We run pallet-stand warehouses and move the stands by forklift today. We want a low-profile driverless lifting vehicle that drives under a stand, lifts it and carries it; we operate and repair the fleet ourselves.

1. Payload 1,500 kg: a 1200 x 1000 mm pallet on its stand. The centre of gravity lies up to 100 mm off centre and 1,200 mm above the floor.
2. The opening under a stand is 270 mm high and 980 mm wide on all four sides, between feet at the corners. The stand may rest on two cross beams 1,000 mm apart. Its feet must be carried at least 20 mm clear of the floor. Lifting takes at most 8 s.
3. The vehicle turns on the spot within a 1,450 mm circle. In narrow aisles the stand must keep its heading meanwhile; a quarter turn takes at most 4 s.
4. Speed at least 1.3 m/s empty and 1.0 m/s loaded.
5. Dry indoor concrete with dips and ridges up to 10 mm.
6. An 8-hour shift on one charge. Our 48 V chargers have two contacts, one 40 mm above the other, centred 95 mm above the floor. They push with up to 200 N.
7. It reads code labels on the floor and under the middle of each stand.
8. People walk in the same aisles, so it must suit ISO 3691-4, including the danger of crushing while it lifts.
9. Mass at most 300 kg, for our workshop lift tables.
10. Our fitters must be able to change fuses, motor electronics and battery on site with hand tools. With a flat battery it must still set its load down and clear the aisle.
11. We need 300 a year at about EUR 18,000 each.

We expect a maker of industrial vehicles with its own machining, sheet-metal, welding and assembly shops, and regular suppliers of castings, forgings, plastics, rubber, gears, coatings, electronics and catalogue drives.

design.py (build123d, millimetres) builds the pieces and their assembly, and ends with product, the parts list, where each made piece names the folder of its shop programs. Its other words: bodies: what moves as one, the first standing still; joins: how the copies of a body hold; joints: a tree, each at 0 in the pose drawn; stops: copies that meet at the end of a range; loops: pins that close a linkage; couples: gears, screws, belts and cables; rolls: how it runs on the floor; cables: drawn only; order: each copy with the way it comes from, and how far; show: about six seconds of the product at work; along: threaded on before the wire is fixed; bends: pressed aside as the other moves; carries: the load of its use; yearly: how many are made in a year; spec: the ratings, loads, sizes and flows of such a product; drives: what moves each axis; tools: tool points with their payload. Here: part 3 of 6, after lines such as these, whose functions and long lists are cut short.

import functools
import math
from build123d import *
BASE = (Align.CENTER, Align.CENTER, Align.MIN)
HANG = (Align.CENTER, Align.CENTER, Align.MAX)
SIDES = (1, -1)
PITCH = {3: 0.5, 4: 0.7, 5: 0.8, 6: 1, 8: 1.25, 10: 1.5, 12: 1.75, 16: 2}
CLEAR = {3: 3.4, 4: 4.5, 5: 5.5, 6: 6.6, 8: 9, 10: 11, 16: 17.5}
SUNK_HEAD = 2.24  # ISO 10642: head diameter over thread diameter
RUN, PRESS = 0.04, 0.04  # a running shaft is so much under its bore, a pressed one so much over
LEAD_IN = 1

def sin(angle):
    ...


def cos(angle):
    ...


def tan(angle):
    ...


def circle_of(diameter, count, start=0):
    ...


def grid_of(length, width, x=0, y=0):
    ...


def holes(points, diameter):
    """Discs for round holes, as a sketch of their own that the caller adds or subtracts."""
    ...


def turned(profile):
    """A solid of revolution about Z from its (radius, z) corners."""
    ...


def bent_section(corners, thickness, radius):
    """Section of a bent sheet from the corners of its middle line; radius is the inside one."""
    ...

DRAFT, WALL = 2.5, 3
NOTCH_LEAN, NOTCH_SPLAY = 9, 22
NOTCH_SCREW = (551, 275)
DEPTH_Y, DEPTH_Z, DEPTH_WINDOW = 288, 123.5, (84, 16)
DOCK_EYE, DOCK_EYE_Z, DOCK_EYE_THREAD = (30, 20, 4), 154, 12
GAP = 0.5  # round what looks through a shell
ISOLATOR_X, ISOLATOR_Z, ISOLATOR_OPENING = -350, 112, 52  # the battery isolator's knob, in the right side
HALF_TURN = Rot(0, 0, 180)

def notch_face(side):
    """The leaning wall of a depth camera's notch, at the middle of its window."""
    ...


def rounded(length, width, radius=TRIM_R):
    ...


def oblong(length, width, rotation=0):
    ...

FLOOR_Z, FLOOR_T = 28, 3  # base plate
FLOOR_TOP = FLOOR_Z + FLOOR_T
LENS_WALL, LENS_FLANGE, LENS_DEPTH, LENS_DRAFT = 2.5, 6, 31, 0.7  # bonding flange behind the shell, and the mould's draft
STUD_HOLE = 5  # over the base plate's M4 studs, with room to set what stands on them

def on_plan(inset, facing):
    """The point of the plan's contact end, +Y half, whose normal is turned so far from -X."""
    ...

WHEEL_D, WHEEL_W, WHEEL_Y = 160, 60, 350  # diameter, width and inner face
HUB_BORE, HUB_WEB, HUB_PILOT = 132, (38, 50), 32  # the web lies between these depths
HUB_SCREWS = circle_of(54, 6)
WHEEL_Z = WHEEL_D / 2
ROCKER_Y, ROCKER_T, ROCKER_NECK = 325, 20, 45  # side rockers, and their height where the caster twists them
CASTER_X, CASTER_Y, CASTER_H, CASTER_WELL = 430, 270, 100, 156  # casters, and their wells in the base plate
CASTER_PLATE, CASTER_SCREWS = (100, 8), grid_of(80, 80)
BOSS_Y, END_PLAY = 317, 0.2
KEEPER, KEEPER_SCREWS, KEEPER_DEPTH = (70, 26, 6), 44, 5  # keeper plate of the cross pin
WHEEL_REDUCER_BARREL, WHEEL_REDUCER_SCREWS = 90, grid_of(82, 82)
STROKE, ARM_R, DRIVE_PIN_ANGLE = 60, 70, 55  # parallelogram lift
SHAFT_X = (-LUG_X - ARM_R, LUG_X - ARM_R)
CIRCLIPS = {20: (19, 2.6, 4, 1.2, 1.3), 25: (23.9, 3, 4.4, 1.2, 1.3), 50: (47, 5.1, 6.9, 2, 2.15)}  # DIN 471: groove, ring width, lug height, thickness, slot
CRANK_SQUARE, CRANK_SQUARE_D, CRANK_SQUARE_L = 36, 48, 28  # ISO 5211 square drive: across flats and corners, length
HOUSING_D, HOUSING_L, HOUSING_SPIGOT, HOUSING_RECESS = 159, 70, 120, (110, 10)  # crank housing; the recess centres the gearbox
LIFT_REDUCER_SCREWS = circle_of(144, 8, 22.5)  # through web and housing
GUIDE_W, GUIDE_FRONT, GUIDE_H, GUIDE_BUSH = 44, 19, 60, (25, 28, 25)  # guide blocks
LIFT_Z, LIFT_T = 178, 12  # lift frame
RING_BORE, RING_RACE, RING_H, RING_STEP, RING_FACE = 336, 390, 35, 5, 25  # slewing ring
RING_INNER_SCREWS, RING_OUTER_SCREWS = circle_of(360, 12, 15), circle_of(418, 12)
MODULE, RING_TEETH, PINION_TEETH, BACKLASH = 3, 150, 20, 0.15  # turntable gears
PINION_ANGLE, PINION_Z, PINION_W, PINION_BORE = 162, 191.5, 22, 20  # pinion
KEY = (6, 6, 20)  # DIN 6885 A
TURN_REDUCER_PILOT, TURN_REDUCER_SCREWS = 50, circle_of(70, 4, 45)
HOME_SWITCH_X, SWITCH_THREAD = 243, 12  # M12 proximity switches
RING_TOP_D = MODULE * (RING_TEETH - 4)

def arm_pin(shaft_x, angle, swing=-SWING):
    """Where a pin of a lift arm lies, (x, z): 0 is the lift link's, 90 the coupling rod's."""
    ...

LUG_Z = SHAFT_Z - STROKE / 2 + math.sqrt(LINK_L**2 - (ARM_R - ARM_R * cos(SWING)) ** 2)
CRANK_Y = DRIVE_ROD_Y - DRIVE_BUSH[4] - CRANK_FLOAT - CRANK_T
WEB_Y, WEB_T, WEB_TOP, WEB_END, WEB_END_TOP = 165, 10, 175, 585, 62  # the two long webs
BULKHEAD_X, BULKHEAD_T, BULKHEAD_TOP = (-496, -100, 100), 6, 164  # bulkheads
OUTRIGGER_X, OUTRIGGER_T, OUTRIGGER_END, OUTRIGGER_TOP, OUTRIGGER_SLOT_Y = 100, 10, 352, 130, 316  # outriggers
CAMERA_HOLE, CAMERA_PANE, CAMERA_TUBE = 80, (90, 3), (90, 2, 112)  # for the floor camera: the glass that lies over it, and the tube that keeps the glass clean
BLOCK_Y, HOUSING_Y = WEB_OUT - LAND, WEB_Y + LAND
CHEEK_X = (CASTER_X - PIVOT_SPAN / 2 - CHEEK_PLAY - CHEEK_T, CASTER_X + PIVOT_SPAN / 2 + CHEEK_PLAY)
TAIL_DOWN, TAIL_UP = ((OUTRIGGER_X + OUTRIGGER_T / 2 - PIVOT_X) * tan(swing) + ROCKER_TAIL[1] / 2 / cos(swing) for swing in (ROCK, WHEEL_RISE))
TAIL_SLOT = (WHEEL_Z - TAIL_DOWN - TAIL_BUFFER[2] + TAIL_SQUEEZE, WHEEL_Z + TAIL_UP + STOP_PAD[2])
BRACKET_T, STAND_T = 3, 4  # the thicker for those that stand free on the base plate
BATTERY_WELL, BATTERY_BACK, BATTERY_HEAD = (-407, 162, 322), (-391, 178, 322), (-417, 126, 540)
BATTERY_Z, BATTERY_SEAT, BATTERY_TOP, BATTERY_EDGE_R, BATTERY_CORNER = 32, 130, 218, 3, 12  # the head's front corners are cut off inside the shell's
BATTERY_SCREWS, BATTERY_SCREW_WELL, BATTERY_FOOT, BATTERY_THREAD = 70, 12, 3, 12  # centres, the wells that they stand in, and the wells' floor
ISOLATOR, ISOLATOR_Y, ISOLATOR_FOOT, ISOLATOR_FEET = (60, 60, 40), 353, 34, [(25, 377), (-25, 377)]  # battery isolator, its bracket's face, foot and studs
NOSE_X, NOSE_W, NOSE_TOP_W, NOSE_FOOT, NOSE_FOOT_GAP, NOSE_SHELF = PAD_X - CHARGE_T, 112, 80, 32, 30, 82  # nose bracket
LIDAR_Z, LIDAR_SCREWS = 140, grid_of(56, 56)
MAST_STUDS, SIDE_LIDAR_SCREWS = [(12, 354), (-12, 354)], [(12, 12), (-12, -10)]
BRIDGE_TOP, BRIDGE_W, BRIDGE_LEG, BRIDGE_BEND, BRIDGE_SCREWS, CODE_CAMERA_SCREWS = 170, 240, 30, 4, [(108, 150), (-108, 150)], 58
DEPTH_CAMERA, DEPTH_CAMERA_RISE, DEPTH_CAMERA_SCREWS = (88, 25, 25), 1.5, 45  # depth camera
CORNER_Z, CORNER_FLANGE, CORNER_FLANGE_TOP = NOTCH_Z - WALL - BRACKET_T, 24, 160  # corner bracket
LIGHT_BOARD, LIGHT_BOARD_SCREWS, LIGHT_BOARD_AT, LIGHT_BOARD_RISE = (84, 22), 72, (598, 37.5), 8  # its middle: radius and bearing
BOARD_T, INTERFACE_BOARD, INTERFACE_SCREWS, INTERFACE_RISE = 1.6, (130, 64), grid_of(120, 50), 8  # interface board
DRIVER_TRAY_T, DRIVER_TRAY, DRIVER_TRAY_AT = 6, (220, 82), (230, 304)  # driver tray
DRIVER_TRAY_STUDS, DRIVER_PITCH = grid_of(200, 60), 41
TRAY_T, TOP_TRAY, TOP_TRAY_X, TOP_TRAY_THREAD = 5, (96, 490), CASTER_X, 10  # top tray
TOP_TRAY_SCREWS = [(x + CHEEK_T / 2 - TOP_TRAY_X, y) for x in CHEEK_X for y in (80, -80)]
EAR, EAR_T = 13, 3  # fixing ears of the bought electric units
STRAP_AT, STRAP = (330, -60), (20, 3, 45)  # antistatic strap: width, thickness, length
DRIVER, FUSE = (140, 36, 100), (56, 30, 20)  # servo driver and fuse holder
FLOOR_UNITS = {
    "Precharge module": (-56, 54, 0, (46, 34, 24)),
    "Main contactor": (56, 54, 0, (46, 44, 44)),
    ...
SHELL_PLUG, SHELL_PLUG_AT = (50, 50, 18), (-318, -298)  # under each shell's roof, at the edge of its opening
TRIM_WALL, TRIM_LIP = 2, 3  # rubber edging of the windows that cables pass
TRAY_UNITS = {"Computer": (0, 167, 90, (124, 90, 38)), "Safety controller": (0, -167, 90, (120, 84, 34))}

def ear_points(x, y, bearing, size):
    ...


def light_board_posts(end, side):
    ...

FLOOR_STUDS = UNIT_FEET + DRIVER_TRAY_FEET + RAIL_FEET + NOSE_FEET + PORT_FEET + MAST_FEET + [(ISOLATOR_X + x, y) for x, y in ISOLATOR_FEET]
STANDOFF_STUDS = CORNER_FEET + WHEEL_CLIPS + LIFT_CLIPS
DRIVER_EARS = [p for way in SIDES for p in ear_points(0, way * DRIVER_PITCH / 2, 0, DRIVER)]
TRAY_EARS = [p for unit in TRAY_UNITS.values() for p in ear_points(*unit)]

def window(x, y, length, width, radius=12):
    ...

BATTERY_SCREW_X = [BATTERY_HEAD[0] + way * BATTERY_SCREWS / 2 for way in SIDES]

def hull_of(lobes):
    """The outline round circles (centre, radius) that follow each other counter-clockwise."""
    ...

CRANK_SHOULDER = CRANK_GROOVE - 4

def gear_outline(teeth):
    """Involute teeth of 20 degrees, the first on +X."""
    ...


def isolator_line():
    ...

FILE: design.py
def make_isolator_bracket():
    with BuildPart() as part:
        with BuildSketch(Plane.YZ):
            add(bent_section(isolator_line(), STAND_T, STAND_T))
        extrude(amount=ISOLATOR[0] / 2 + EAR, both=True)
        with BuildSketch(Plane.XZ.offset(-ISOLATOR_Y)):
            add(holes(ear_points(0, ISOLATOR_Z, 0, ISOLATOR), 4))
        extrude(amount=STAND_T, mode=Mode.SUBTRACT)
        with Locations(*[(x, y, FLOOR_TOP) for x, y in ISOLATOR_FEET]):
            Cylinder(STUD_HOLE / 2, 3 * STAND_T, mode=Mode.SUBTRACT)
    return part.part


def make_camera_tube():
    diameter, wall, length = CAMERA_TUBE
    return make_washer(diameter - 2 * wall, diameter, length)


BRIDGE_X = BULKHEAD_X[2] - BULKHEAD_T / 2


def bridge_line():
    x, top = BRIDGE_X - BRACKET_T / 2, BRIDGE_TOP - BRACKET_T / 2
    return [(-x, BRIDGE_TOP - BRIDGE_LEG), (-x, top), (x, top), (x, BRIDGE_TOP - BRIDGE_LEG)]


def make_camera_bridge():
    with BuildPart() as part:
        with BuildSketch(Plane.XZ):
            add(bent_section(bridge_line(), BRACKET_T, BRIDGE_BEND))
        extrude(amount=BRIDGE_W / 2, both=True)
        with BuildSketch(Plane.YZ):
            add(holes(BRIDGE_SCREWS, CLEAR[4]))
        extrude(amount=BRIDGE_X, both=True, mode=Mode.SUBTRACT)
        with Locations(*[(x, y, BRIDGE_TOP) for x, y in circle_of(CODE_CAMERA_SCREWS, 4)]):
            Cylinder(CLEAR[4] / 2, 3 * BRACKET_T, mode=Mode.SUBTRACT)
    return part.part


def depth_camera_plane(side):
    """The camera's front, behind its window."""
    face = notch_face(side).offset(-WALL - GAP)
    return face.shift_origin(face.from_local_coords((0, DEPTH_CAMERA_RISE, 0)))


def corner_line():
    """Middle line (x, z) of a corner bracket under and behind the depth camera."""
    behind, shelf = depth_camera_plane(1).offset(-DEPTH_CAMERA[2] - BRACKET_T / 2).origin, CORNER_Z + BRACKET_T / 2
    lean = lambda z: behind.X + (z - behind.Z) * tan(NOTCH_LEAN)
    return [(lean(shelf) - 10, shelf), (lean(shelf), shelf), (lean(CORNER_FLANGE_TOP), CORNER_FLANGE_TOP)]


def corner_shelf():
    """The flat of the right-hand corner bracket: a tongue under the notch and an arm to the light board's posts."""
    root, low, high = corner_line()[0][0], DEPTH_Y - CORNER_FLANGE / 2, DEPTH_Y + CORNER_FLANGE / 2
    (far_x, far_y), (near_x, near_y) = light_board_posts(-1, 1)
    rim = [on_plan(WALL + LENS_WALL + 4, facing) for facing in (28.5, 33, 38)]
    with BuildSketch(mode=Mode.PRIVATE) as shelf:
        Polygon((root, low - 8), (root, high + 4), (root + 18, high + 4), (far_x + 14, far_y - 2), (far_x + 2, far_y + 12), *reversed(rim),
                (-NOTCH_SCREW[0] - 1.5, NOTCH_SCREW[1] + 6), (-NOTCH_SCREW[0] - 7.5, low - 8), align=None)
        add(holes(light_board_posts(-1, 1), CLEAR[4]), mode=Mode.SUBTRACT)
        add(holes([(-NOTCH_SCREW[0], NOTCH_SCREW[1])], 3), mode=Mode.SUBTRACT)
    return shelf.sketch


def corner_bracket(side):
    with BuildPart() as part:
        with BuildSketch(Plane.XZ.offset(-DEPTH_Y)):
            add(bent_section(corner_line(), BRACKET_T, BRACKET_T))
        extrude(amount=CORNER_FLANGE / 2, both=True)
        with BuildSketch(Plane.XY.offset(CORNER_Z)):
            add(corner_shelf())
        extrude(amount=BRACKET_T)
        with BuildSketch(depth_camera_plane(1).offset(-DEPTH_CAMERA[2])):
            add(holes([(0, way * DEPTH_CAMERA_SCREWS / 2) for way in SIDES], CLEAR[3]))
        extrude(amount=-BRACKET_T, mode=Mode.SUBTRACT)
        if side < 0:
            mirror(about=Plane.XZ, mode=Mode.REPLACE)
    return part.part


def make_right_corner_bracket():
    return corner_bracket(1)


def make_left_corner_bracket():
    return corner_bracket(-1)


def make_driver_tray():
    with BuildPart() as part:
        with BuildSketch():
            RectangleRounded(*DRIVER_TRAY, 5)
            add(holes(DRIVER_TRAY_STUDS, STUD_HOLE), mode=Mode.SUBTRACT)
            add(holes(DRIVER_EARS, 4), mode=Mode.SUBTRACT)
        extrude(amount=DRIVER_TRAY_T)
    return part.part


def make_top_tray():
    with BuildPart() as part:
        with BuildSketch():
            RectangleRounded(*TOP_TRAY, 12)
            add(holes(TOP_TRAY_SCREWS, CLEAR[5]), mode=Mode.SUBTRACT)
            add(holes(TRAY_EARS, 4), mode=Mode.SUBTRACT)
            add(holes([(y, x) for x, y in INTERFACE_SCREWS], 3), mode=Mode.SUBTRACT)
        extrude(amount=TRAY_T)
    return part.part


def make_interface_board():
    with BuildPart() as part:
        with BuildSketch():
            Rectangle(*INTERFACE_BOARD)
            add(holes(INTERFACE_SCREWS, 3.2), mode=Mode.SUBTRACT)
        extrude(amount=BOARD_T)
    return part.part


def make_light_board():
    with BuildPart() as part:
        with BuildSketch():
            Rectangle(*LIGHT_BOARD)
            add(holes([(way * LIGHT_BOARD_SCREWS / 2, 0) for way in SIDES], 4.3), mode=Mode.SUBTRACT)
        extrude(amount=BOARD_T)
    return part.part


# ---------------------------------------------------------------- bought: fasteners and bushes

CAP_HEAD = {3: 5.5, 4: 7, 5: 8.5, 6: 10, 8: 13, 10: 16, 16: 24}  # ISO 4762
BUTTON_HEAD = {3: 5.7, 4: 7.6, 8: 14}  # ISO 7380
HEX_KEY = {3: 2.5, 4: 3, 5: 4, 6: 5, 8: 6, 10: 8, 16: 14}
CONTACT_WASHER = (5.3, 10, 1)  # ISO 7089: hole, outside, thickness
LARGE_WASHER, CRANK_WASHER, STRAP_WASHER = (8.4, 24, 2), (8.4, 30, 1.5), (4.3, 12, 1)
FLOOR_STUD, STANDOFF_STUD = (4, 15), (4, 8)  # self-clinching, flush under the base plate: thread, length
LOCK_NUT, POST_NUT, SWITCH_NUT, DOCK_EYE_NUT, BUTTON_NUT = (4, 7, 5), (8, 13, 9.2), (12, 17, 4), (12, 14, 2), (16, 19, 2.5)  # thread, across flats, height
LIGHT_STANDOFF, BOARD_STANDOFF = (4, 7, LIGHT_BOARD_RISE, 8), (3, 5.5, INTERFACE_RISE, 6)  # thread, flats, length, stud
LONG_STANDOFF, SHORT_STANDOFF = (4, 7, CORNER_Z - FLOOR_TOP), (4, 7, 20)  # tapped from both ends
NOSE_STAY = (5, 8, NOSE_X - STAND_T + BULKHEAD_X[0] - BULKHEAD_T / 2, 12)  # two take the docking push from the charging block to the bulkhead
STANDOFF_THREAD, TAPPED_END = {3: 6, 4: 6.5, 5: 10}, 10
CLIP_W, CLIP_T, CLIP_REACH = 10, 1.2, 8  # P-clips: the band, and how far the screw lies from the cable's skin
CLIPS = {"Wheel cable clip": 9, "Turn cable clip": 7, "Encoder cable clip": 5, "Switch cable clip": 3}


def make_screw(standard, d, length):
    with BuildPart() as part:
        Cylinder(d / 2, length, align=HANG)
        chamfer(part.edges().sort_by(Axis.Z)[0], PITCH[d] / 2)
        if standard == "ISO4762":
            Cylinder(CAP_HEAD[d] / 2, d, align=BASE)
            chamfer(part.edges().sort_by(Axis.Z)[-1], d / 12)
        elif standard == "ISO7380":
            rim, top = BUTTON_HEAD[d] / 2, 0.55 * d
            with BuildSketch(Plane.XZ):
                with BuildLine():
                    Polyline((0.45 * d, top), (0, top), (0, 0), (rim, 0), (rim, 0.08 * d))
                    RadiusArc((0.45 * d, top), (rim, 0.08 * d), 1.1 * d)
                make_face()
            revolve(axis=Axis.Z)
        elif standard == "ISO10642":
            Cone(d / 2, SUNK_HEAD * d / 2, (SUNK_HEAD - 1) * d / 2, align=HANG)
        with BuildSketch(Plane.XY.offset(part.part.bounding_box().max.Z)):
            RegularPolygon({"ISO4762": HEX_KEY[d], "ISO4026": d / 2}.get(standard, 0.65 * d) / 2, 6, major_radius=False)
        extrude(amount=-(0.55 if standard == "ISO4762" else 0.35) * d, mode=Mode.SUBTRACT)
    return part.part


def make_nut(d, flats, height):
    with BuildPart() as part:
        with BuildSketch():
            RegularPolygon(flats / 2, 6, major_radius=False)
            Circle(d / 2, mode=Mode.SUBTRACT)
        extrude(amount=height)
    return part.part


def make_washer(hole, outside, thickness):
    with BuildPart() as part:
        Cylinder(outside / 2, thickness, align=BASE)
        Hole(hole / 2)
    return part.part


def make_standoff(d, flats, length, stud=0):
    with BuildPart() as part:
        Cylinder(0.59 * flats, length, align=BASE)
        chamfer(part.edges().filter_by(GeomType.CIRCLE), 0.08 * flats)
        with BuildSketch():
            RegularPolygon(flats / 2, 6, major_radius=False, rotation=30)
        extrude(amount=length, mode=Mode.INTERSECT)
        with Locations((0, 0, length)):
            Cylinder(d / 2, STANDOFF_THREAD[d] if stud else TAPPED_END, align=HANG, mode=Mode.SUBTRACT)
        if stud:
            Cylinder(d / 2 - 0.65 * PITCH[d], 1.5 * PITCH[d], align=HANG)
            with Locations((0, 0, -1.5 * PITCH[d])):
                Cylinder(d / 2, stud - 1.5 * PITCH[d], align=HANG)
            chamfer(part.edges().group_by(Axis.Z)[0], 0.6 * PITCH[d])
        else:
            Cylinder(d / 2, TAPPED_END, align=BASE, mode=Mode.SUBTRACT)
    return part.part


def make_pin(d, length):
    """A clinch stud."""
    with BuildPart() as part:
        Cylinder(d / 2, length, align=BASE)
        chamfer(part.edges().sort_by(Axis.Z)[-1], 0.12 * d)
    return part.part


def clip_axis(d):
    """Where the cable lies in a P-clip whose screw is at the origin, (x, z)."""
    return (-d / 2 - CLIP_REACH, d / 2 + CLIP_T)


def make_cable_clip(d):
    x, z = clip_axis(d)
    with BuildPart() as part:
        with BuildSketch(Plane.XZ):
            Polygon((x, 0), (CLIP_W / 2, 0), (CLIP_W / 2, 2 * CLIP_T), (x, 2 * CLIP_T), align=None)
            add(holes([(x, z)], d + 2 * CLIP_T))
            add(holes([(x, z)], d), mode=Mode.SUBTRACT)
        extrude(amount=CLIP_W / 2, both=True)
        fillet(part.edges().filter_by(Axis.Z).group_by(Axis.X)[-1], 0.4 * CLIP_W)
        Hole(CLEAR[4] / 2)
    return part.part


def make_edging(opening, thickness):
    """A rubber U-section round a plate's window, drawn like that plate; it ends above the base plate's weld."""
    lips, clear = offset(opening, TRIM_LIP, mode=Mode.PRIVATE), offset(opening, -TRIM_WALL, mode=Mode.PRIVATE)
    with BuildPart() as part:
        with BuildSketch(Plane.XY.offset(-TRIM_WALL), Plane.XY.offset(thickness)):
            add(lips)
        extrude(amount=TRIM_WALL)
        extrude(opening, thickness)
        with BuildSketch():
            add(clear)
        extrude(amount=2 * thickness, both=True, mode=Mode.SUBTRACT)
        split(bisect_by=Plane.ZX.offset(FLOOR_TOP + TRIM_LIP))
    return part.part


def make_flanged_bush(bore, outside, length, flange, wall):
    with BuildPart() as part:
        Cylinder(flange / 2, wall, align=BASE)
        Cylinder(outside / 2, length - wall, align=HANG)
        Hole(bore / 2)
    return part.part


def make_guide_bush():
    with BuildPart() as part:
        Cylinder(GUIDE_BUSH[1] / 2, GUIDE_BUSH[2], align=BASE)
        chamfer(part.edges().filter_by(GeomType.CIRCLE), 1, tan(20), reference=part.faces().filter_by(GeomType.CYLINDER)[0])
        Hole(GUIDE_BUSH[0] / 2)
        with Locations((0, -GUIDE_BUSH[1] / 2, 0)):
            Box(0.3, GUIDE_BUSH[1], GUIDE_BUSH[2], align=BASE, mode=Mode.SUBTRACT)
    return part.part


def make_circlip(d):
    groove, width, lug, thickness, _ = CIRCLIPS[d]
    with BuildPart() as part:
        with BuildSketch():
            with Locations((0, 0.2 * width)):
                Circle(groove / 2 + 0.8 * width)
            Rectangle(3 * lug, groove / 2 + lug, align=(Align.CENTER, Align.MAX))
            Circle(groove / 2 + lug, mode=Mode.INTERSECT)
            Circle(groove / 2, mode=Mode.SUBTRACT)
            Rectangle(0.9 * lug, d, align=(Align.CENTER, Align.MAX), mode=Mode.SUBTRACT)
            add(holes([(way * lug, -groove / 2 - lug / 3) for way in SIDES], 2), mode=Mode.SUBTRACT)
        extrude(amount=thickness)
    return part.part


def make_camera_pane():
    with BuildPart() as part:
        Cylinder(CAMERA_PANE[0] / 2, CAMERA_PANE[1], align=BASE)
    return part.part


def make_key():
    with BuildPart() as part:
        with BuildSketch():
            SlotOverall(KEY[2], KEY[0])
        extrude(amount=KEY[1])
    return part.part


# ---------------------------------------------------------------- bought: servo motors, gearboxes, casters, slewing ring

SERVO_FRAMES = {80: (70, 90, 6, 19, 44), 60: (50, 70, 5, 14, 32)}  # flange: pilot, bolt circle, screw, shaft, rotor
WHEEL_SERVO, LIFT_SERVO, TURN_SERVO = (80, 95), (80, 80), (60, 68)  # flange, and length without brake and encoder
SERVO_FLANGE, SERVO_PILOT, SERVO_SHAFT_L, SERVO_END, TAIL_D, BRAKE_L, ENCODER_L = 8, 3, 30, 16, 12, 38, 27
PLUG = (12, 10)  # a keyed round signal socket with its plug: diameter and length
SERVO_LEADS, SERVO_GLANDS = [(-13, 0), (13, 0)], ((20, 14), (14, 14))  # fixed leads, motor and brake; encoder. Their glands, as PLUG
UNIT_THREAD = 16  # depth of the gearboxes' threads
WHEEL_ADAPTER, WHEEL_FLANGE, WHEEL_OUTPUT_D = 24, (100, 12), 70
LIFT_GEARBOX_L, LIFT_INPUT_STAGE, LIFT_PILOT_L = 120, (90, 62), 4  # the planetary stage's diameter, and where the cycloidal one begins
LIFT_OUTPUT, LIFT_GEARBOX_THREAD = (84, 46), 24
TURN_BODY, TURN_INPUT_DROP, TURN_ADAPTER, TURN_SHAFT_D, SHAFT_KEYWAY = (62, 100), 68, 55, 28, 3.5
CARRIER_L, SUN_L = 35, 12  # a gearbox's last planet carrier, and how far the sun's shaft goes into it
WHEEL_RATIO, LIFT_RATIO, TURN_RATIO = 20, 800, 40
CASTER_D, CASTER_TRAIL, CASTER_FORK, CASTER_TYRE, CASTER_AXLE, CASTER_RACE = 75, 25, 18, 22, 16, (84, 14)
RING_COUNTERBORE = (14, 11)

WHEEL_OUTPUT_Z = WHEEL_ADAPTER + WHEEL_FLANGE[1] + WHEEL_Y + HUB_WEB[0] - ROCKER_Y
LIFT_OUTPUT_Z = LIFT_GEARBOX_L + HOUSING_L + CRANK_Y - HOUSING_Y + CRANK_SHOULDER
TURN_SHAFT_TOP = PINION_Z + PINION_W + END_PLAY / 2 - LIFT_Z  # the washer seats on the shaft
KEY_Z = PINION_Z + PINION_W / 2 - LIFT_Z
CASTER_AXLE_Z = CASTER_D / 2 - CASTER_H


def servo_screws(frame):
    return circle_of(SERVO_FRAMES[frame][1], 4, 45)


def servo_section(frame):
    """Square, with its corners let in for the flange's screws."""
    with BuildSketch(mode=Mode.PRIVATE) as section:
        Rectangle(frame, frame)
        for x, y in servo_screws(frame):
            add(window(x + math.copysign(9, x), y + math.copysign(9, y), 30, 30, 6), mode=Mode.SUBTRACT)
    return section.sketch


def plug(size=PLUG):
    with BuildPart(mode=Mode.PRIVATE) as part:
        Cylinder(size[0] / 2, size[1] * 0.6, align=BASE)
        Cylinder(size[0] / 2 - 1, size[1], align=BASE)
    return part.part


def make_servo_stator(frame, length):
    """The flange's face is at z = 0 and the shaft points up."""
    pilot, _, screw, shaft, rotor = SERVO_FRAMES[frame]
    with BuildPart() as part:
        with BuildSketch():
            RectangleRounded(frame, frame, 5)
            add(holes(servo_screws(frame), CLEAR[screw]), mode=Mode.SUBTRACT)
        extrude(amount=-SERVO_FLANGE)
        extrude(servo_section(frame), -length)
        Cylinder((pilot - RUN) / 2, SERVO_PILOT, align=BASE)
        Hole((shaft + 0.1) / 2)
        with Locations((0, 0, 1 - SERVO_END)):
            Cylinder(rotor / 2 + GAP, length - 2 * SERVO_END + 2, align=HANG, mode=Mode.SUBTRACT)
    return part.part


def make_servo_rotor(frame, length):
    _, _, _, shaft, rotor = SERVO_FRAMES[frame]
    with BuildPart() as part:
        Cylinder(shaft / 2, SERVO_SHAFT_L, align=BASE)
        Cylinder(shaft / 2, length - 1, align=HANG)
        Cylinder(TAIL_D / 2, length + BRAKE_L + 10, align=HANG)
        with Locations((0, 0, -SERVO_END)):
            Cylinder(rotor / 2, length - 2 * SERVO_END, align=HANG)
        with Locations((shaft / 2, 0, SERVO_SHAFT_L - 2)):
            Box(4, 5, 20, align=HANG)  # the key that comes with it
    return part.part


def make_servo_brake(frame):
    with BuildPart() as part:
        extrude(servo_section(frame), -BRAKE_L)
        Hole((TAIL_D + 0.1) / 2)
    return part.part


def make_servo_encoder(frame):
    with BuildPart() as part:
        extrude(servo_section(frame), -ENCODER_L)
        chamfer(part.edges().group_by(Axis.Z)[0], 2)
        Cylinder((TAIL_D + 0.1) / 2, 11, align=HANG, mode=Mode.SUBTRACT)
        for (x, y), gland in zip(SERVO_LEADS, SERVO_GLANDS):
            with Locations(Location((x, y, -ENCODER_L), (180, 0, 0))):
                add(plug(gland))
    return part.part


def motor_adapter(frame, length):
    """The end of a gearbox that takes the motor, whose face is at z = 0."""
    pilot, circle, screw, shaft, _ = SERVO_FRAMES[frame]
    with BuildPart(mode=Mode.PRIVATE) as part:
        with BuildSketch():
            Rectangle(frame, frame)
            Circle(circle / 2 + screw, mode=Mode.INTERSECT)
        extrude(amount=length)
        Cylinder(pilot / 2, SERVO_PILOT + GAP, align=BASE, mode=Mode.SUBTRACT)
        with Locations(*servo_screws(frame)):
            Cylinder(screw / 2, UNIT_THREAD, align=BASE, mode=Mode.SUBTRACT)
    return part.part


def make_gearbox_input(frame, length):
    """The keyed hub on the motor's shaft, with the shaft of the first sun or pinion."""
    shaft = SERVO_FRAMES[frame][3]
    with BuildPart() as part:
        with Locations((0, 0, SERVO_PILOT + 1)):
            Cylinder(shaft / 2 + 7, SERVO_SHAFT_L, align=BASE)
            Cylinder(TAIL_D / 2, length - SERVO_PILOT - 1, align=BASE)
        Cylinder(shaft / 2, SERVO_SHAFT_L, align=BASE, mode=Mode.SUBTRACT)
        with Locations((shaft / 2, 0, 0)):
            Box(4.4, 5, SERVO_SHAFT_L, align=BASE, mode=Mode.SUBTRACT)
    return part.part


def input_room(frame, length):
    """The stepped bore that the input runs in."""
    with BuildPart(mode=Mode.PRIVATE) as part:
        Cylinder(SERVO_FRAMES[frame][3] / 2 + 7.05, SERVO_PILOT + 1.1 + SERVO_SHAFT_L, align=BASE)
        Cylinder(TAIL_D / 2 + 0.05, length, align=BASE)
    return part.part

def make_wheel_gearbox_housing():
    seat = WHEEL_ADAPTER + WHEEL_FLANGE[1]
    with BuildPart() as part:
        add(motor_adapter(WHEEL_SERVO[0], WHEEL_ADAPTER))
        with BuildSketch(Plane.XY.offset(WHEEL_ADAPTER)):
            RectangleRounded(WHEEL_FLANGE[0], WHEEL_FLANGE[0], 8)
            add(holes(WHEEL_REDUCER_SCREWS, CLEAR[8]), mode=Mode.SUBTRACT)
        extrude(amount=WHEEL_FLANGE[1])
        with Locations((0, 0, seat)):
            Cylinder((WHEEL_REDUCER_BARREL - RUN) / 2, WHEEL_OUTPUT_Z - 3 - seat, align=BASE)
        chamfer(part.edges().sort_by(Axis.Z)[-1], LEAD_IN)
        add(input_room(WHEEL_SERVO[0], WHEEL_OUTPUT_Z), mode=Mode.SUBTRACT)
        with Locations((0, 0, seat + 4)):
            Cylinder(WHEEL_OUTPUT_D / 2 + 0.05, WHEEL_OUTPUT_Z, align=BASE, mode=Mode.SUBTRACT)
    return part.part


def make_wheel_gearbox_output():
    """The last planet carrier; its face is at z = 0."""
    with BuildPart() as part:
        Cylinder(WHEEL_OUTPUT_D / 2, CARRIER_L, align=HANG)
        Cylinder((HUB_PILOT - RUN) / 2, 5, align=BASE)
        chamfer(part.edges().sort_by(Axis.Z)[-1], LEAD_IN / 2)
        with Locations(*HUB_SCREWS):
            Cylinder(8 / 2, UNIT_THREAD + 2, align=HANG, mode=Mode.SUBTRACT)
        with Locations((0, 0, -CARRIER_L)):
            Cylinder(TAIL_D / 2 + 0.2, SUN_L + 1, align=BASE, mode=Mode.SUBTRACT)
    return part.part


def make_lift_gearbox_housing():
    with BuildPart() as part:
        start = SERVO_SHAFT_L
        add(motor_adapter(LIFT_SERVO[0], start))
        for diameter, end in (LIFT_INPUT_STAGE, (HOUSING_D, LIFT_GEARBOX_L), (HOUSING_RECESS[0] - RUN, LIFT_GEARBOX_L + LIFT_PILOT_L)):
            with Locations((0, 0, start)):
                Cylinder(diameter / 2, end - start, align=BASE)
            start = end
        chamfer(part.edges().sort_by(Axis.Z)[-1], LEAD_IN)
        add(input_room(LIFT_SERVO[0], LIFT_OUTPUT_Z), mode=Mode.SUBTRACT)
        with Locations((0, 0, LIFT_OUTPUT_Z - LIFT_OUTPUT[1] - 0.1)):
            Cylinder(LIFT_OUTPUT[0] / 2 + 0.05, LIFT_GEARBOX_L, align=BASE, mode=Mode.SUBTRACT)
        with Locations(*[(x, y, LIFT_GEARBOX_L) for x, y in LIFT_REDUCER_SCREWS]):
            Cylinder(8 / 2, LIFT_GEARBOX_THREAD, align=HANG, mode=Mode.SUBTRACT)
    return part.part


def make_lift_gearbox_output():
    """Its face, with the ISO 5211 square socket, is at z = 0."""
    diameter, length = LIFT_OUTPUT
    with BuildPart() as part:
        Cylinder(diameter / 2, length, align=HANG)
        Box(CRANK_SQUARE, CRANK_SQUARE, CRANK_SQUARE_L + 2, align=HANG, mode=Mode.SUBTRACT)
        chamfer(part.faces().sort_by(Axis.Z)[-1].inner_wires()[0].edges(), LEAD_IN)
        with Locations((0, 0, -length)):
            Cylinder(TAIL_D / 2 + 0.2, SUN_L + 1, align=BASE, mode=Mode.SUBTRACT)
    return part.part


TURN_INPUT = Plane((0, -TURN_ADAPTER, -TURN_INPUT_DROP), (1, 0, 0), (0, 1, 0))


def make_turn_gearbox_housing():
    """Right-angled; the face that lies under the lift frame is at z = 0."""
    with BuildPart() as part:
        extrude(rounded(TURN_BODY[0], TURN_BODY[0], 4), -TURN_BODY[1])
        Cylinder((TURN_REDUCER_PILOT - RUN) / 2, 8, align=BASE)
        chamfer(part.edges().sort_by(Axis.Z)[-1], LEAD_IN)
        with Locations(TURN_INPUT):
            add(motor_adapter(TURN_SERVO[0], TURN_ADAPTER - TURN_BODY[0] / 2 + 4))
            add(input_room(TURN_SERVO[0], TURN_ADAPTER), mode=Mode.SUBTRACT)
        with Locations((0, 0, 10 - TURN_BODY[1])):
            Cylinder(TURN_SHAFT_D / 2 + 0.1, 2 * TURN_BODY[1], align=BASE, mode=Mode.SUBTRACT)
        with Locations(*TURN_REDUCER_SCREWS):
            Cylinder(5 / 2, UNIT_THREAD, align=HANG, mode=Mode.SUBTRACT)
    return part.part


def make_turn_gearbox_output():
    with BuildPart() as part:
        with Locations((0, 0, PINION_Z - LIFT_Z)):
            Cylinder(TURN_SHAFT_D / 2, PINION_Z - LIFT_Z + TURN_BODY[1] - 11, align=HANG)
        Cylinder((PINION_BORE - RUN / 2) / 2, TURN_SHAFT_TOP, align=BASE)
        chamfer(part.edges().sort_by(Axis.Z)[-1], LEAD_IN / 2)
        with BuildSketch(Plane((PINION_BORE / 2, 0, KEY_Z), (0, 0, 1), (1, 0, 0))):
            SlotOverall(KEY[2], KEY[0])
        extrude(amount=-SHAFT_KEYWAY, mode=Mode.SUBTRACT)
        with Locations((0, 0, TURN_SHAFT_TOP)):
            Cylinder(8 / 2, UNIT_THREAD, align=HANG, mode=Mode.SUBTRACT)
    return part.part


def make_caster_plate():
    """Its top is at z = 0; the kingpin hangs from it."""
    with BuildPart() as part:
        with BuildSketch():
            RectangleRounded(CASTER_PLATE[0], CASTER_PLATE[0], 8)
            add(holes(CASTER_SCREWS, CLEAR[8]), mode=Mode.SUBTRACT)
        extrude(amount=-CASTER_PLATE[1])
        Cylinder(CASTER_RACE[0] / 4, CASTER_PLATE[1] + CASTER_RACE[1] - 4, align=HANG)
    return part.part


def make_caster_fork():
    top = -CASTER_PLATE[1] - 0.1
    with BuildPart() as part:
        with Locations((0, 0, top)):
            Cylinder(CASTER_RACE[0] / 2, CASTER_RACE[1], align=HANG)
        with BuildSketch(Plane.XZ):
            add(hull_of([((-22, top - 12), 8), ((CASTER_TRAIL, CASTER_AXLE_Z), 18), ((30, top - 12), 8)]))
            add(holes([(CASTER_TRAIL, CASTER_AXLE_Z)], CASTER_AXLE + 0.1), mode=Mode.SUBTRACT)
        extrude(amount=CASTER_FORK / 2, both=True)
        with Locations((0, 0, top)):
            Cylinder(CASTER_RACE[0] / 4 + 0.05, CASTER_RACE[1] - 4, align=HANG, mode=Mode.SUBTRACT)
    return part.part


def make_caster_wheels():
    with BuildPart() as part:
        with Locations(*[(0, 0, way * (CASTER_FORK / 2 + GAP + CASTER_TYRE / 2)) for way in SIDES]):
            Cylinder(CASTER_D / 2, CASTER_TYRE)
        fillet(part.edges().filter_by(GeomType.CIRCLE), 3)
        Cylinder(CASTER_AXLE / 2, CASTER_FORK + 2 * GAP + 2)
    return part.part


def make_slewing_inner_ring():
    with BuildPart() as part:
        Cylinder(RING_RACE / 2, RING_H - RING_STEP, align=BASE)
        Hole(RING_BORE / 2)
        with Locations(*[(x, y, RING_H - RING_STEP) for x, y in RING_INNER_SCREWS]):
            CounterBoreHole(CLEAR[8] / 2, RING_COUNTERBORE[0] / 2, RING_COUNTERBORE[1])
    return part.part


def make_slewing_outer_ring():
    with BuildPart() as part:
        with BuildSketch(Plane.XY.offset(RING_STEP)):
            add(gear_outline(RING_TEETH))
        extrude(amount=RING_FACE)
        with Locations((0, 0, RING_H)):
            Cylinder(RING_TOP_D / 2, RING_STEP + 1, align=HANG)
        Hole(RING_RACE / 2 + 0.1)
        with Locations(*[(x, y, RING_H) for x, y in RING_OUTER_SCREWS]):
            Cylinder(8 / 2, UNIT_THREAD + 2, align=HANG, mode=Mode.SUBTRACT)
    return part.part


# ---------------------------------------------------------------- bought: sensors and buttons

SCANNER_BASE, SCANNER_WINDOW, SCANNER_CAP = (78, 35), (63, 68, 21), (79, 5, 8)  # the window widens upward; the cap has a rim and a dome
SCANNER_STRUT = (90, 50, 37)  # carries the cap, in the blind sector: its angle, and its radius at foot and top
SCANNER_PLUG_Z = 14
SIDE_SCANNER_BASE, SIDE_SCANNER_WINDOW, SIDE_SCANNER_CAP = (38.6, 12), (35, 18), 3
SIDE_SCANNER_PLATE, SIDE_SCANNER_HEADS = 1.5, grid_of(29, 29)
SMALL_PLUG = (8, 7)
DEPTH_GLASS, DEPTH_LENSES = (80, 13, 1), (-26, 0, 22)
CODE_FLANGE, CODE_BODY, CODE_HEAD = (70, 36, 4), (32, 28), (24, 12)
FORWARD_HEAD, BARREL = (18, 13), (16, 15, 28)  # barrel behind the panel: thread, its length, whole length
STOP_COLLAR, STOP_HEAD, STOP_RISE, STOP_TRAVEL = (24, 5), (30, 11), 21, 4
STOP_BARREL_L, STOP_STEM, STOP_CONTACTS = 9.5, 12, (20, 18.5)
START_HEAD, START_BUTTON, START_TRAVEL = (18, 2), 14, 2.5
SWITCH_L, SWITCH_GAP, DOCK_EYE_BARREL = 50, 2, 8
SENSOR_THREAD = 8


def scanner_strut():
    (angle, foot, top), (low, high, height) = SCANNER_STRUT, SCANNER_WINDOW
    with BuildPart(mode=Mode.PRIVATE) as part:
        with BuildSketch(Plane.XZ.rotated((0, 0, -angle / 2))):
            Polygon((low / 2, 0), (foot, 0), (top, height), (high / 2, height), align=None)
        revolve(axis=Axis.Z, revolution_arc=angle)
        Box(SCANNER_BASE[0] - 2, SCANNER_BASE[0] - 2, height, align=BASE, mode=Mode.INTERSECT)
    return part.part


def make_scanner_base():
    side, height = SCANNER_BASE
    with BuildPart() as part:
        extrude(rounded(side, side, 4), height)
        chamfer(part.edges().group_by(Axis.Z)[-1], 1)
        with Locations((0, 0, height)):
            add(scanner_strut())
        with Locations(*[(x, y, height) for x, y in grid_of(side - 14, side - 14) if x < 0]):
            Cylinder(3.5, 2, align=HANG, mode=Mode.SUBTRACT)
            Cylinder(2.7, 2, align=HANG)
        with Locations(*LIDAR_SCREWS):
            Cylinder(5 / 2, SENSOR_THREAD, align=BASE, mode=Mode.SUBTRACT)
        with Locations(Location((0, side / 2, SCANNER_PLUG_Z), (-90, 0, 0))):
            add(plug())
    return part.part


def make_scanner_window():
    low, high, height = SCANNER_WINDOW
    with BuildPart() as part:
        Cone(low / 2, high / 2, height, align=BASE)
    return part.part


def make_scanner_cap():
    diameter, rim, dome = SCANNER_CAP
    with BuildPart() as part:
        with BuildSketch(Plane.XZ):
            with BuildLine():
                Polyline((0, rim + dome), (0, 0), (diameter / 2 - 2, 0), (diameter / 2, 2), (diameter / 2, rim))
                TangentArc((0, rim + dome), (diameter / 2, rim), tangent=(1, 0))
            make_face()
        revolve(axis=Axis.Z)
    return part.part


def make_side_scanner_base():
    side, height = SIDE_SCANNER_BASE
    with BuildPart() as part:
        extrude(rounded(side, side, 6), height)
        with Locations(*SIDE_LIDAR_SCREWS):
            Cylinder(3 / 2, SENSOR_THREAD, align=BASE, mode=Mode.SUBTRACT)
        with Locations(Location((0, -side / 2, height / 2), (90, 0, 0))):
            add(plug(SMALL_PLUG))
    return part.part


def make_side_scanner_window():
    with BuildPart() as part:
        extrude(rounded(SIDE_SCANNER_BASE[0] - 2, SIDE_SCANNER_BASE[0] - 2, 5), SIDE_SCANNER_PLATE)
        Cylinder(SIDE_SCANNER_WINDOW[0] / 2, SIDE_SCANNER_WINDOW[1], align=BASE)
        with Locations(*[(x, y, SIDE_SCANNER_PLATE) for x, y in SIDE_SCANNER_HEADS]):
            Cylinder(1.8, 1, align=BASE)
    return part.part


def make_side_scanner_cap():
    with BuildPart() as part:
        Cylinder(SIDE_SCANNER_WINDOW[0] / 2, SIDE_SCANNER_CAP, align=BASE)
        fillet(part.edges().sort_by(Axis.Z)[-1], 1)
    return part.part


def make_depth_camera():
    """It looks along +z from z = 0."""
    length, width, depth = DEPTH_CAMERA
    with BuildPart() as part:
        extrude(oblong(length, width, 90), -depth)
        extrude(oblong(*DEPTH_GLASS[:2], 90), -DEPTH_GLASS[2], mode=Mode.SUBTRACT)
        with Locations(*[(0, way * DEPTH_CAMERA_SCREWS / 2, -depth) for way in SIDES]):
            Cylinder(3 / 2, SENSOR_THREAD, align=BASE, mode=Mode.SUBTRACT)
        with Locations(Location((-width / 2, 0, 8 - depth), (0, -90, 0))):
            add(plug(SMALL_PLUG))
    return part.part


def make_depth_camera_window():
    with BuildPart() as part:
        extrude(oblong(*DEPTH_GLASS[:2], 90), -DEPTH_GLASS[2])
        extrude(holes([(0, y) for y in DEPTH_LENSES], 10), -0.4, mode=Mode.SUBTRACT)
    return part.part


def make_code_camera():
    with BuildPart() as part:
        with BuildSketch():
            SlotOverall(*CODE_FLANGE[:2])
            add(holes(circle_of(CODE_CAMERA_SCREWS, 2), CLEAR[4]), mode=Mode.SUBTRACT)
        extrude(amount=CODE_FLANGE[2])
        extrude(rounded(CODE_BODY[0], CODE_BODY[0], 3), CODE_BODY[1])
        with Locations(Location((0, CODE_BODY[0] / 2, CODE_BODY[1] / 2), (-90, 0, 0))):
            add(plug(SMALL_PLUG))
    return part.part


def make_code_camera_head():
    with BuildPart() as part:
        extrude(rounded(CODE_HEAD[0], CODE_HEAD[0], 2), CODE_HEAD[1])
        with Locations((0, 0, CODE_HEAD[1])):
            Cylinder(2.5, 2, align=HANG, mode=Mode.SUBTRACT)
    return part.part


def panel_barrel():
    with BuildPart(mode=Mode.PRIVATE) as part:
        Cylinder(BARREL[0] / 2, BARREL[1], align=HANG)
        Cylinder(BARREL[0] / 2 - 1, BARREL[2], align=HANG)
    return part.part


def make_forward_camera():
    diameter, length = FORWARD_HEAD
    with BuildPart() as part:
        add(panel_barrel())
        Cylinder(diameter / 2, length, align=BASE)
        with Locations((0, 0, length)):
            Cone(4, 6.5, 1.5, align=HANG, mode=Mode.SUBTRACT)
    return part.part


def make_docking_sensor():
    with BuildPart() as part:
        extrude(rounded(*DOCK_EYE[:2], 2), DOCK_EYE[2])
        fillet(part.edges().group_by(Axis.Z)[-1], 0.8)
        Cylinder(DOCK_EYE_THREAD / 2, DOCK_EYE_BARREL, align=HANG)
    return part.part


def make_stop_button_body():
    with BuildPart() as part:
        Cylinder(STOP_COLLAR[0] / 2, STOP_COLLAR[1], align=BASE)
        fillet(part.edges().sort_by(Axis.Z)[-1], 1.2)
        Cylinder(BARREL[0] / 2, STOP_BARREL_L, align=HANG)
        with Locations((0, 0, STOP_COLLAR[1])):
            Cylinder(STOP_STEM / 2 + 0.1, STOP_TRAVEL + 2, align=HANG, mode=Mode.SUBTRACT)
    return part.part


def make_stop_button_head():
    with BuildPart() as part:
        with Locations((0, 0, STOP_RISE)):
            Cylinder(STOP_HEAD[0] / 2, STOP_HEAD[1], align=HANG)
        fillet(part.edges().sort_by(Axis.Z)[-1], 4)
        fillet(part.edges().sort_by(Axis.Z)[0], 1.5)
        with Locations((0, 0, STOP_COLLAR[1] - 2)):
            Cylinder(STOP_STEM / 2, STOP_HEAD[1], align=BASE)
    return part.part


def make_stop_button_contacts():
    with BuildPart() as part:
        with BuildSketch(Plane.XY.offset(-STOP_BARREL_L)):
            RectangleRounded(STOP_CONTACTS[0], STOP_CONTACTS[0], 2)
        extrude(amount=-STOP_CONTACTS[1])
    return part.part


def make_push_button_body():
    with BuildPart() as part:
        add(panel_barrel())
        Cylinder(START_HEAD[0] / 2, START_HEAD[1], align=BASE)
        chamfer(part.edges().sort_by(Axis.Z)[-1], 0.8)
        with Locations((0, 0, START_HEAD[1])):
            Cylinder(START_BUTTON / 2 + 0.1, 2 * START_TRAVEL, align=HANG, mode=Mode.SUBTRACT)
    return part.part


def make_push_button_cap():
    with BuildPart() as part:
        with Locations((0, 0, START_HEAD[1] - START_TRAVEL)):
            Cylinder(START_BUTTON / 2, START_TRAVEL + 0.3, align=BASE)
    return part.part


def make_proximity_switch():
    """Its sensing face is at z = 0."""
    with BuildPart() as part:
        Cylinder(SWITCH_THREAD / 2, SWITCH_L, align=HANG)
        Cylinder(SMALL_PLUG[0] / 2, SWITCH_L + SMALL_PLUG[1], align=HANG)
    return part.part


# ---------------------------------------------------------------- bought: battery and electric units

STUD, STUD_BOSS = (6, 11), (14, 3)  # a power stud, and the insulator round its foot
BOOT, BOOT_NECK = (13.2, 18, 15), (8, 11, 5)  # rubber boot over each stud: bore, outside and height; the same of its neck
POWER_PLUG, CHARGE_PLUG, SIGNAL_PLUG = (24, 34), (18, 30), (15, 26)  # for 120 A, for 50 A, for signals
# The battery's sockets are in the ends of its head, where a hand reaches them from the side: side, x, plug
BATTERY_PLUGS = {"plus": (1, -370, POWER_PLUG), "CAN": (1, -410, SIGNAL_PLUG), "minus": (-1, -370, POWER_PLUG), "on and off": (-1, -402, SIGNAL_PLUG), "charge minus": (-1, -432, CHARGE_PLUG)}
BATTERY_PLUG_Z = 190
ISOLATOR_STUDS, ISOLATOR_STUD_Z = (-20, 0, 20), 15  # on its upper side: the battery's, and two on the load side
ISOLATOR_SHROUD, ISOLATOR_KNOB, ISOLATOR_SPINDLE = (58, 50, 25), (40, 12, 22), (16, 10)  # the shroud closes the gap to the shell: outside, bore, height
FUSE_STUDS, CONTACTOR_STUDS = [(-18, 0), (18, 0)], [(-11, -7), (11, -7)]
CONTACTOR_PLUGS, PRECHARGE_PLUGS = [(x, 14) for x in (0, -15, 15)], [(x, 0) for x in (0, -15, 15)]  # coil and mirror contact; the two poles
TERMINAL_H = 22  # plug-in screw terminals for 76 A, at a pitch of 10.16
DISTRIBUTION_STUDS, DISTRIBUTION_OUTLETS = [(-50, 0), (-28, 0)], [(x, 0, 16, 22) for x in (-6, 14, 34, 54)]  # x, y, length, width
HUB_PLUGS = [(x, y) for y in (-16, 0, 16) for x in (-28, -14, 0, 14, 28)]
CONVERTER_PLUGS, ROUTER_PLUGS, SOUNDER_PLUGS = [(26, y) for y in (-24, -8, 8, 24)], [(-20, 0)], [(17, 13)]  # the converter: battery plus, 24 V, contact plus, minus
DRIVER_TERMINALS = [(-58, 0, 22, 16), (-23, 0, 42, 16)]  # supply; motor and brake
DRIVER_PLUGS = [(x, 0) for x in (8, 26, 44, 62)]  # encoder, encoder out, bus in, bus out
SHELL_PLUG_LEADS, SHELL_PLUG_HEAD = (-20, -12, -4, 4, 12, 20), (20, 28, 14)  # where the shell's leads go in, and the harness's plug
TRAY_PLUGS, TRAY_PLUG_Z = [-52, -37, -22, -7, 8, 23, 38, 53], 22
ANTENNA = (9, 80)
# The interface board's sockets along its edge: supply, safety controller, battery CAN, lowered, raised, home, computer.
INTERFACE_PLUGS, INTERFACE_PLUG_Z, LIGHT_PLUG = (-48, -32, -16, -3, 10, 23, 42), 5, (0, -6, 8)


def power_stud():
    with BuildPart(mode=Mode.PRIVATE) as part:
        Cylinder(STUD[0] / 2, STUD[1], align=BASE)
        Cylinder(STUD_BOSS[0] / 2, STUD_BOSS[1], align=BASE)
        add(make_nut(STUD[0] - 1, 10, STUD_BOSS[1] + 5))
    return part.part


def eared_box(size, studs=(), plugs=(), plug_size=PLUG, terminals=()):
    """A unit on two fixing ears, with its studs and sockets on top."""
    length, width, height = size
    with BuildPart(mode=Mode.PRIVATE) as part:
        with BuildSketch():
            RectangleRounded(length + 2 * EAR, min(width, 24), 3)
            add(holes(ear_points(0, 0, 0, size), CLEAR[4]), mode=Mode.SUBTRACT)
        extrude(amount=EAR_T)
        extrude(rounded(length, width, 3), height)
        for x, y in studs:
            with Locations((x, y, height)):
                add(power_stud())
        for x, y, *plan_size in terminals:
            with Locations((x, y, height)):
                Box(*plan_size, TERMINAL_H, align=BASE)
        for x, y in plugs:
            with Locations((x, y, height)):
                add(plug(plug_size))
    return part.part


BATTERY_SCREW_POINTS = [(x, side * (WEB_Y + WEB_T / 2)) for x in BATTERY_SCREW_X for side in SIDES]
ISOLATOR_STUD_PLACES = [Location((x, -ISOLATOR[1] / 2, ISOLATOR_STUD_Z), (90, 0, 0)) for x in ISOLATOR_STUDS]


def make_battery():
    """The underside of its head, which lies on the webs, is at z = 0."""
    height = BATTERY_TOP - BATTERY_SEAT
    with BuildPart() as part:
        with BuildSketch() as head:
            with Locations((BATTERY_HEAD[0], 0)):
                Rectangle(*BATTERY_HEAD[1:])
            chamfer(head.vertices().group_by(Axis.X)[0], BATTERY_CORNER)
            fillet(head.vertices(), BATTERY_EDGE_R)
        extrude(amount=height)
        for (x, *outline), reach in ((BATTERY_BACK, height), (BATTERY_WELL, BATTERY_Z - BATTERY_SEAT)):
            extrude(window(x, 0, *outline, BATTERY_EDGE_R), reach)
        with Locations(*[(x, y, height) for x, y in BATTERY_SCREW_POINTS]):
            CounterBoreHole(CLEAR[5] / 2, BATTERY_SCREW_WELL / 2, height - BATTERY_FOOT, height)
        with Locations(*[(BATTERY_WELL[0], side * BATTERY_WELL[2] / 3, height) for side in SIDES]):
            Box(100, 30, 20, align=HANG, mode=Mode.SUBTRACT)  # grips
        for side, x, size in BATTERY_PLUGS.values():
            with Locations(Location((x, side * BATTERY_HEAD[2] / 2, BATTERY_PLUG_Z - BATTERY_SEAT), (-90 * side, 0, 0))):
                add(plug(size))
    return part.part


def make_isolator_body():
    outside, bore, height = ISOLATOR_SHROUD
    with BuildPart() as part:
        add(eared_box(ISOLATOR))
        with Locations(*ISOLATOR_STUD_PLACES):
            add(power_stud())
        with Locations((0, 0, ISOLATOR[2])):
            add(make_washer(bore, outside, height))
            Cylinder(ISOLATOR_SPINDLE[0] / 2 + 0.1, ISOLATOR_SPINDLE[1], align=HANG, mode=Mode.SUBTRACT)
    return part.part


def make_isolator_knob():
    length, width, height = ISOLATOR_KNOB
    with BuildPart() as part:
        with Locations((0, 0, ISOLATOR[2] + 0.1)):
            Cylinder(length / 2, 3, align=BASE)
            add(extrude(oblong(length, width, 90), height, mode=Mode.PRIVATE))
            Cylinder(ISOLATOR_SPINDLE[0] / 2, ISOLATOR_SPINDLE[1], align=HANG)
        fillet(part.edges().group_by(Axis.Z)[-1], 2)
    return part.part


def make_fuse():
    with BuildPart() as part:
        add(eared_box(FUSE, FUSE_STUDS))
        with Locations((0, 0, FUSE[2])):
            Box(16, 16, 8, align=BASE)  # the link under its cover
    return part.part


def make_terminal_boot():
    """It is stretched over the insulator, and closes round the lead."""
    (inside, outside, height), (bore, neck, length) = BOOT, BOOT_NECK
    with BuildPart() as part:
        add(turned([(inside / 2, 0), (outside / 2, 0), (outside / 2, height - 3), (neck / 2, height), (neck / 2, height + length), (bore / 2, height + length), (bore / 2, height - 2), (inside / 2, height - 4)]))
    return part.part


def make_contactor():
    with BuildPart() as part:
        add(eared_box(FLOOR_UNITS["Main contactor"][3], CONTACTOR_STUDS, CONTACTOR_PLUGS, SMALL_PLUG))
    return part.part


def make_precharge_module():
    with BuildPart() as part:
        add(eared_box(FLOOR_UNITS["Precharge module"][3], plugs=PRECHARGE_PLUGS, plug_size=SMALL_PLUG))
    return part.part


def make_distribution_block():
    with BuildPart() as part:
        add(eared_box(FLOOR_UNITS["Distribution block"][3], DISTRIBUTION_STUDS, terminals=DISTRIBUTION_OUTLETS))
    return part.part


def make_shell_connector():
    """Its adhesive base is at z = 0; the harness's plug points to +X."""
    with BuildPart() as part:
        extrude(rounded(*SHELL_PLUG[:2], 3), -SHELL_PLUG[2])
        with Locations((SHELL_PLUG[0] / 2, 0, -SHELL_PLUG[2] / 2)):
            Box(*SHELL_PLUG_HEAD, align=(Align.MIN, Align.CENTER, Align.CENTER))
    return part.part


def make_sensor_hub():
    with BuildPart() as part:
        add(eared_box(FLOOR_UNITS["Front hub"][3], plugs=HUB_PLUGS, plug_size=SMALL_PLUG))
    return part.part


def make_converter():
    size = FLOOR_UNITS["Converter"][3]
    with BuildPart() as part:
        add(eared_box(size, plugs=CONVERTER_PLUGS))
        with Locations((-11, 0, size[2])):
            with GridLocations(0, 8, 1, 7):
                Box(size[0] - 22, 5, 10, align=HANG, mode=Mode.SUBTRACT)
    return part.part


def make_router():
    size = FLOOR_UNITS["Router"][3]
    with BuildPart() as part:
        add(eared_box(size, plugs=ROUTER_PLUGS))
        with Locations(*[(size[0] / 2 - 10, way * 18, size[2]) for way in SIDES]):
            Cylinder(ANTENNA[0] / 2, ANTENNA[1], align=BASE)
    return part.part


def make_sounder():
    size = FLOOR_UNITS["Sounder"][3]
    with BuildPart() as part:
        add(eared_box(size, plugs=SOUNDER_PLUGS, plug_size=SMALL_PLUG))
        with Locations((-6, 0, size[2])):
            Cone(6, 16, 12, align=HANG, mode=Mode.SUBTRACT)
    return part.part


def make_servo_driver():
    with BuildPart() as part:
        add(eared_box(DRIVER, plugs=DRIVER_PLUGS, terminals=DRIVER_TERMINALS))
        with Locations((0, DRIVER[1] / 2, EAR_T)):
            with GridLocations(12, 0, 11, 1):
                Box(8, 16, DRIVER[2], align=BASE, mode=Mode.SUBTRACT)
    return part.part


def tray_unit(size):
    """Its sockets face the middle of the robot."""
    with BuildPart(mode=Mode.PRIVATE) as part:
        add(eared_box(size))
        with Locations(*[Location((x, size[1] / 2, TRAY_PLUG_Z), (-90, 0, 0)) for x in TRAY_PLUGS]):
            add(plug(SMALL_PLUG))
    return part.part


def make_computer():
    size = TRAY_UNITS["Computer"][3]
    with BuildPart() as part:
        add(tray_unit(size))
        with Locations((0, 0, size[2])):
            with GridLocations(10, 0, 11, 1):
                Box(6, size[1], 8, align=HANG, mode=Mode.SUBTRACT)
    return part.part


def make_safety_controller():
    with BuildPart() as part:
        add(tray_unit(TRAY_UNITS["Safety controller"][3]))
    return part.part


def make_antistatic_strap():
    width, thickness, length = STRAP
    with BuildPart() as part:
        with BuildSketch(Plane.XZ):
            add(bent_section([(-10, -thickness / 2), (14, -thickness / 2), (length - 10, thickness / 2 - FLOOR_Z)], thickness, 2 * thickness))
        extrude(amount=width / 2, both=True)
        Hole(CLEAR[4] / 2)
    return part.part


# ---------------------------------------------------------------- where every copy lies; right (+Y) before left, contact end before far end

UP, DOWN = (0, 0, 1), (0, 0, -1)
FLIP = Rot(180, 0, 0)
ENDS = [Location(), HALF_TURN]
HANDS = ENDS  # a half turn also takes the right side to the left
SHAFT_ENDS = [(side, x) for side in SIDES for x in SHAFT_X]


def lengthwise(x, y, z, turn=0):
    """For what is drawn in x and z: its own z points to -Y."""
    return Plane((x, y, z), (cos(turn), 0, sin(turn)), (0, -1, 0)).location


def plate_at(side, y, thickness, x=0, z=0, turn=0):
    """A lengthwise plate whose inner face lies y from the middle."""
    return lengthwise(x, side * y + thickness * (side > 0), z, turn)


def crosswise(x, z=0):
    return Plane((x, 0, z), (0, 1, 0), (1, 0, 0)).location


def sideways(way, x, y, z, turn=0):
    """Its own z points to +Y (way 1) or -Y."""
    return Plane((x, y, z), (cos(turn), 0, sin(turn)), (0, way, 0)).location


def outward(side, y, points):
    return [sideways(side, x, side * y, z) for x, z in points]


def inward(side, y, points):
    return [sideways(-side, x, side * y, z) for x, z in points]


def on(places, z=0, points=((0, 0),), turn=Location()):
    """Places that are carried by other places."""
    return [place * Pos(x, y, z) * turn for place in places for x, y in points]


def level(z, points=((0, 0),), turn=Location()):
    return on([Location()], z, points, turn)


def bearing(start, end):
    return math.degrees(math.atan2(end[1] - start[1], end[0] - start[0]))


def unit_at(table, name, x=0, z=FLOOR_TOP):
    return [Location((x + table[name][0], table[name][1], z), table[name][2])]


TIP_PINS = [arm_pin(x, 0) for x in SHAFT_X]
LUG_PINS = [(x + ARM_R, LUG_Z) for x in SHAFT_X]
COUPLING_PINS = [arm_pin(x, 90) for x in SHAFT_X]
DRIVE_PIN = arm_pin(SHAFT_X[1], DRIVE_PIN_ANGLE)
CASTERS = grid_of(2 * CASTER_X, 2 * CASTER_Y)
CORNERS = [(turn, side) for turn in ENDS for side in SIDES]
KEEPER_RISE = 0.2 - KEEPER_DEPTH
TRAY_TOP = WEB_TOP + TRAY_T

AT = {}

# Frame.
AT["Base plate"] = level(FLOOR_Z)
AT["Floor stud"], AT["Standoff stud"] = level(FLOOR_Z, FLOOR_STUDS), level(FLOOR_Z, STANDOFF_STUDS)
AT["Right web"], AT["Left web"] = ([plate_at(side, WEB_Y, WEB_T)] for side in SIDES)
AT["Bulkhead"] = [crosswise(x - BULKHEAD_T / 2) for x in BULKHEAD_X]
AT["Cheek"] = [crosswise(x) for x in CHEEK_X]
AT["Outrigger"] = [Pos(OUTRIGGER_X, 0, 0) * hand * crosswise(-OUTRIGGER_T / 2) for hand in HANDS]
AT["Front skirt"], AT["Rear skirt"] = ENDS[:1], ENDS[1:]
AT["Tail buffer"], AT["Stop pad"] = ([Location((OUTRIGGER_X, side * (ROCKER_Y + ROCKER_T / 2), z), 90) for side in SIDES] for z in (TAIL_SLOT[0], WHEEL_Z + TAIL_UP))
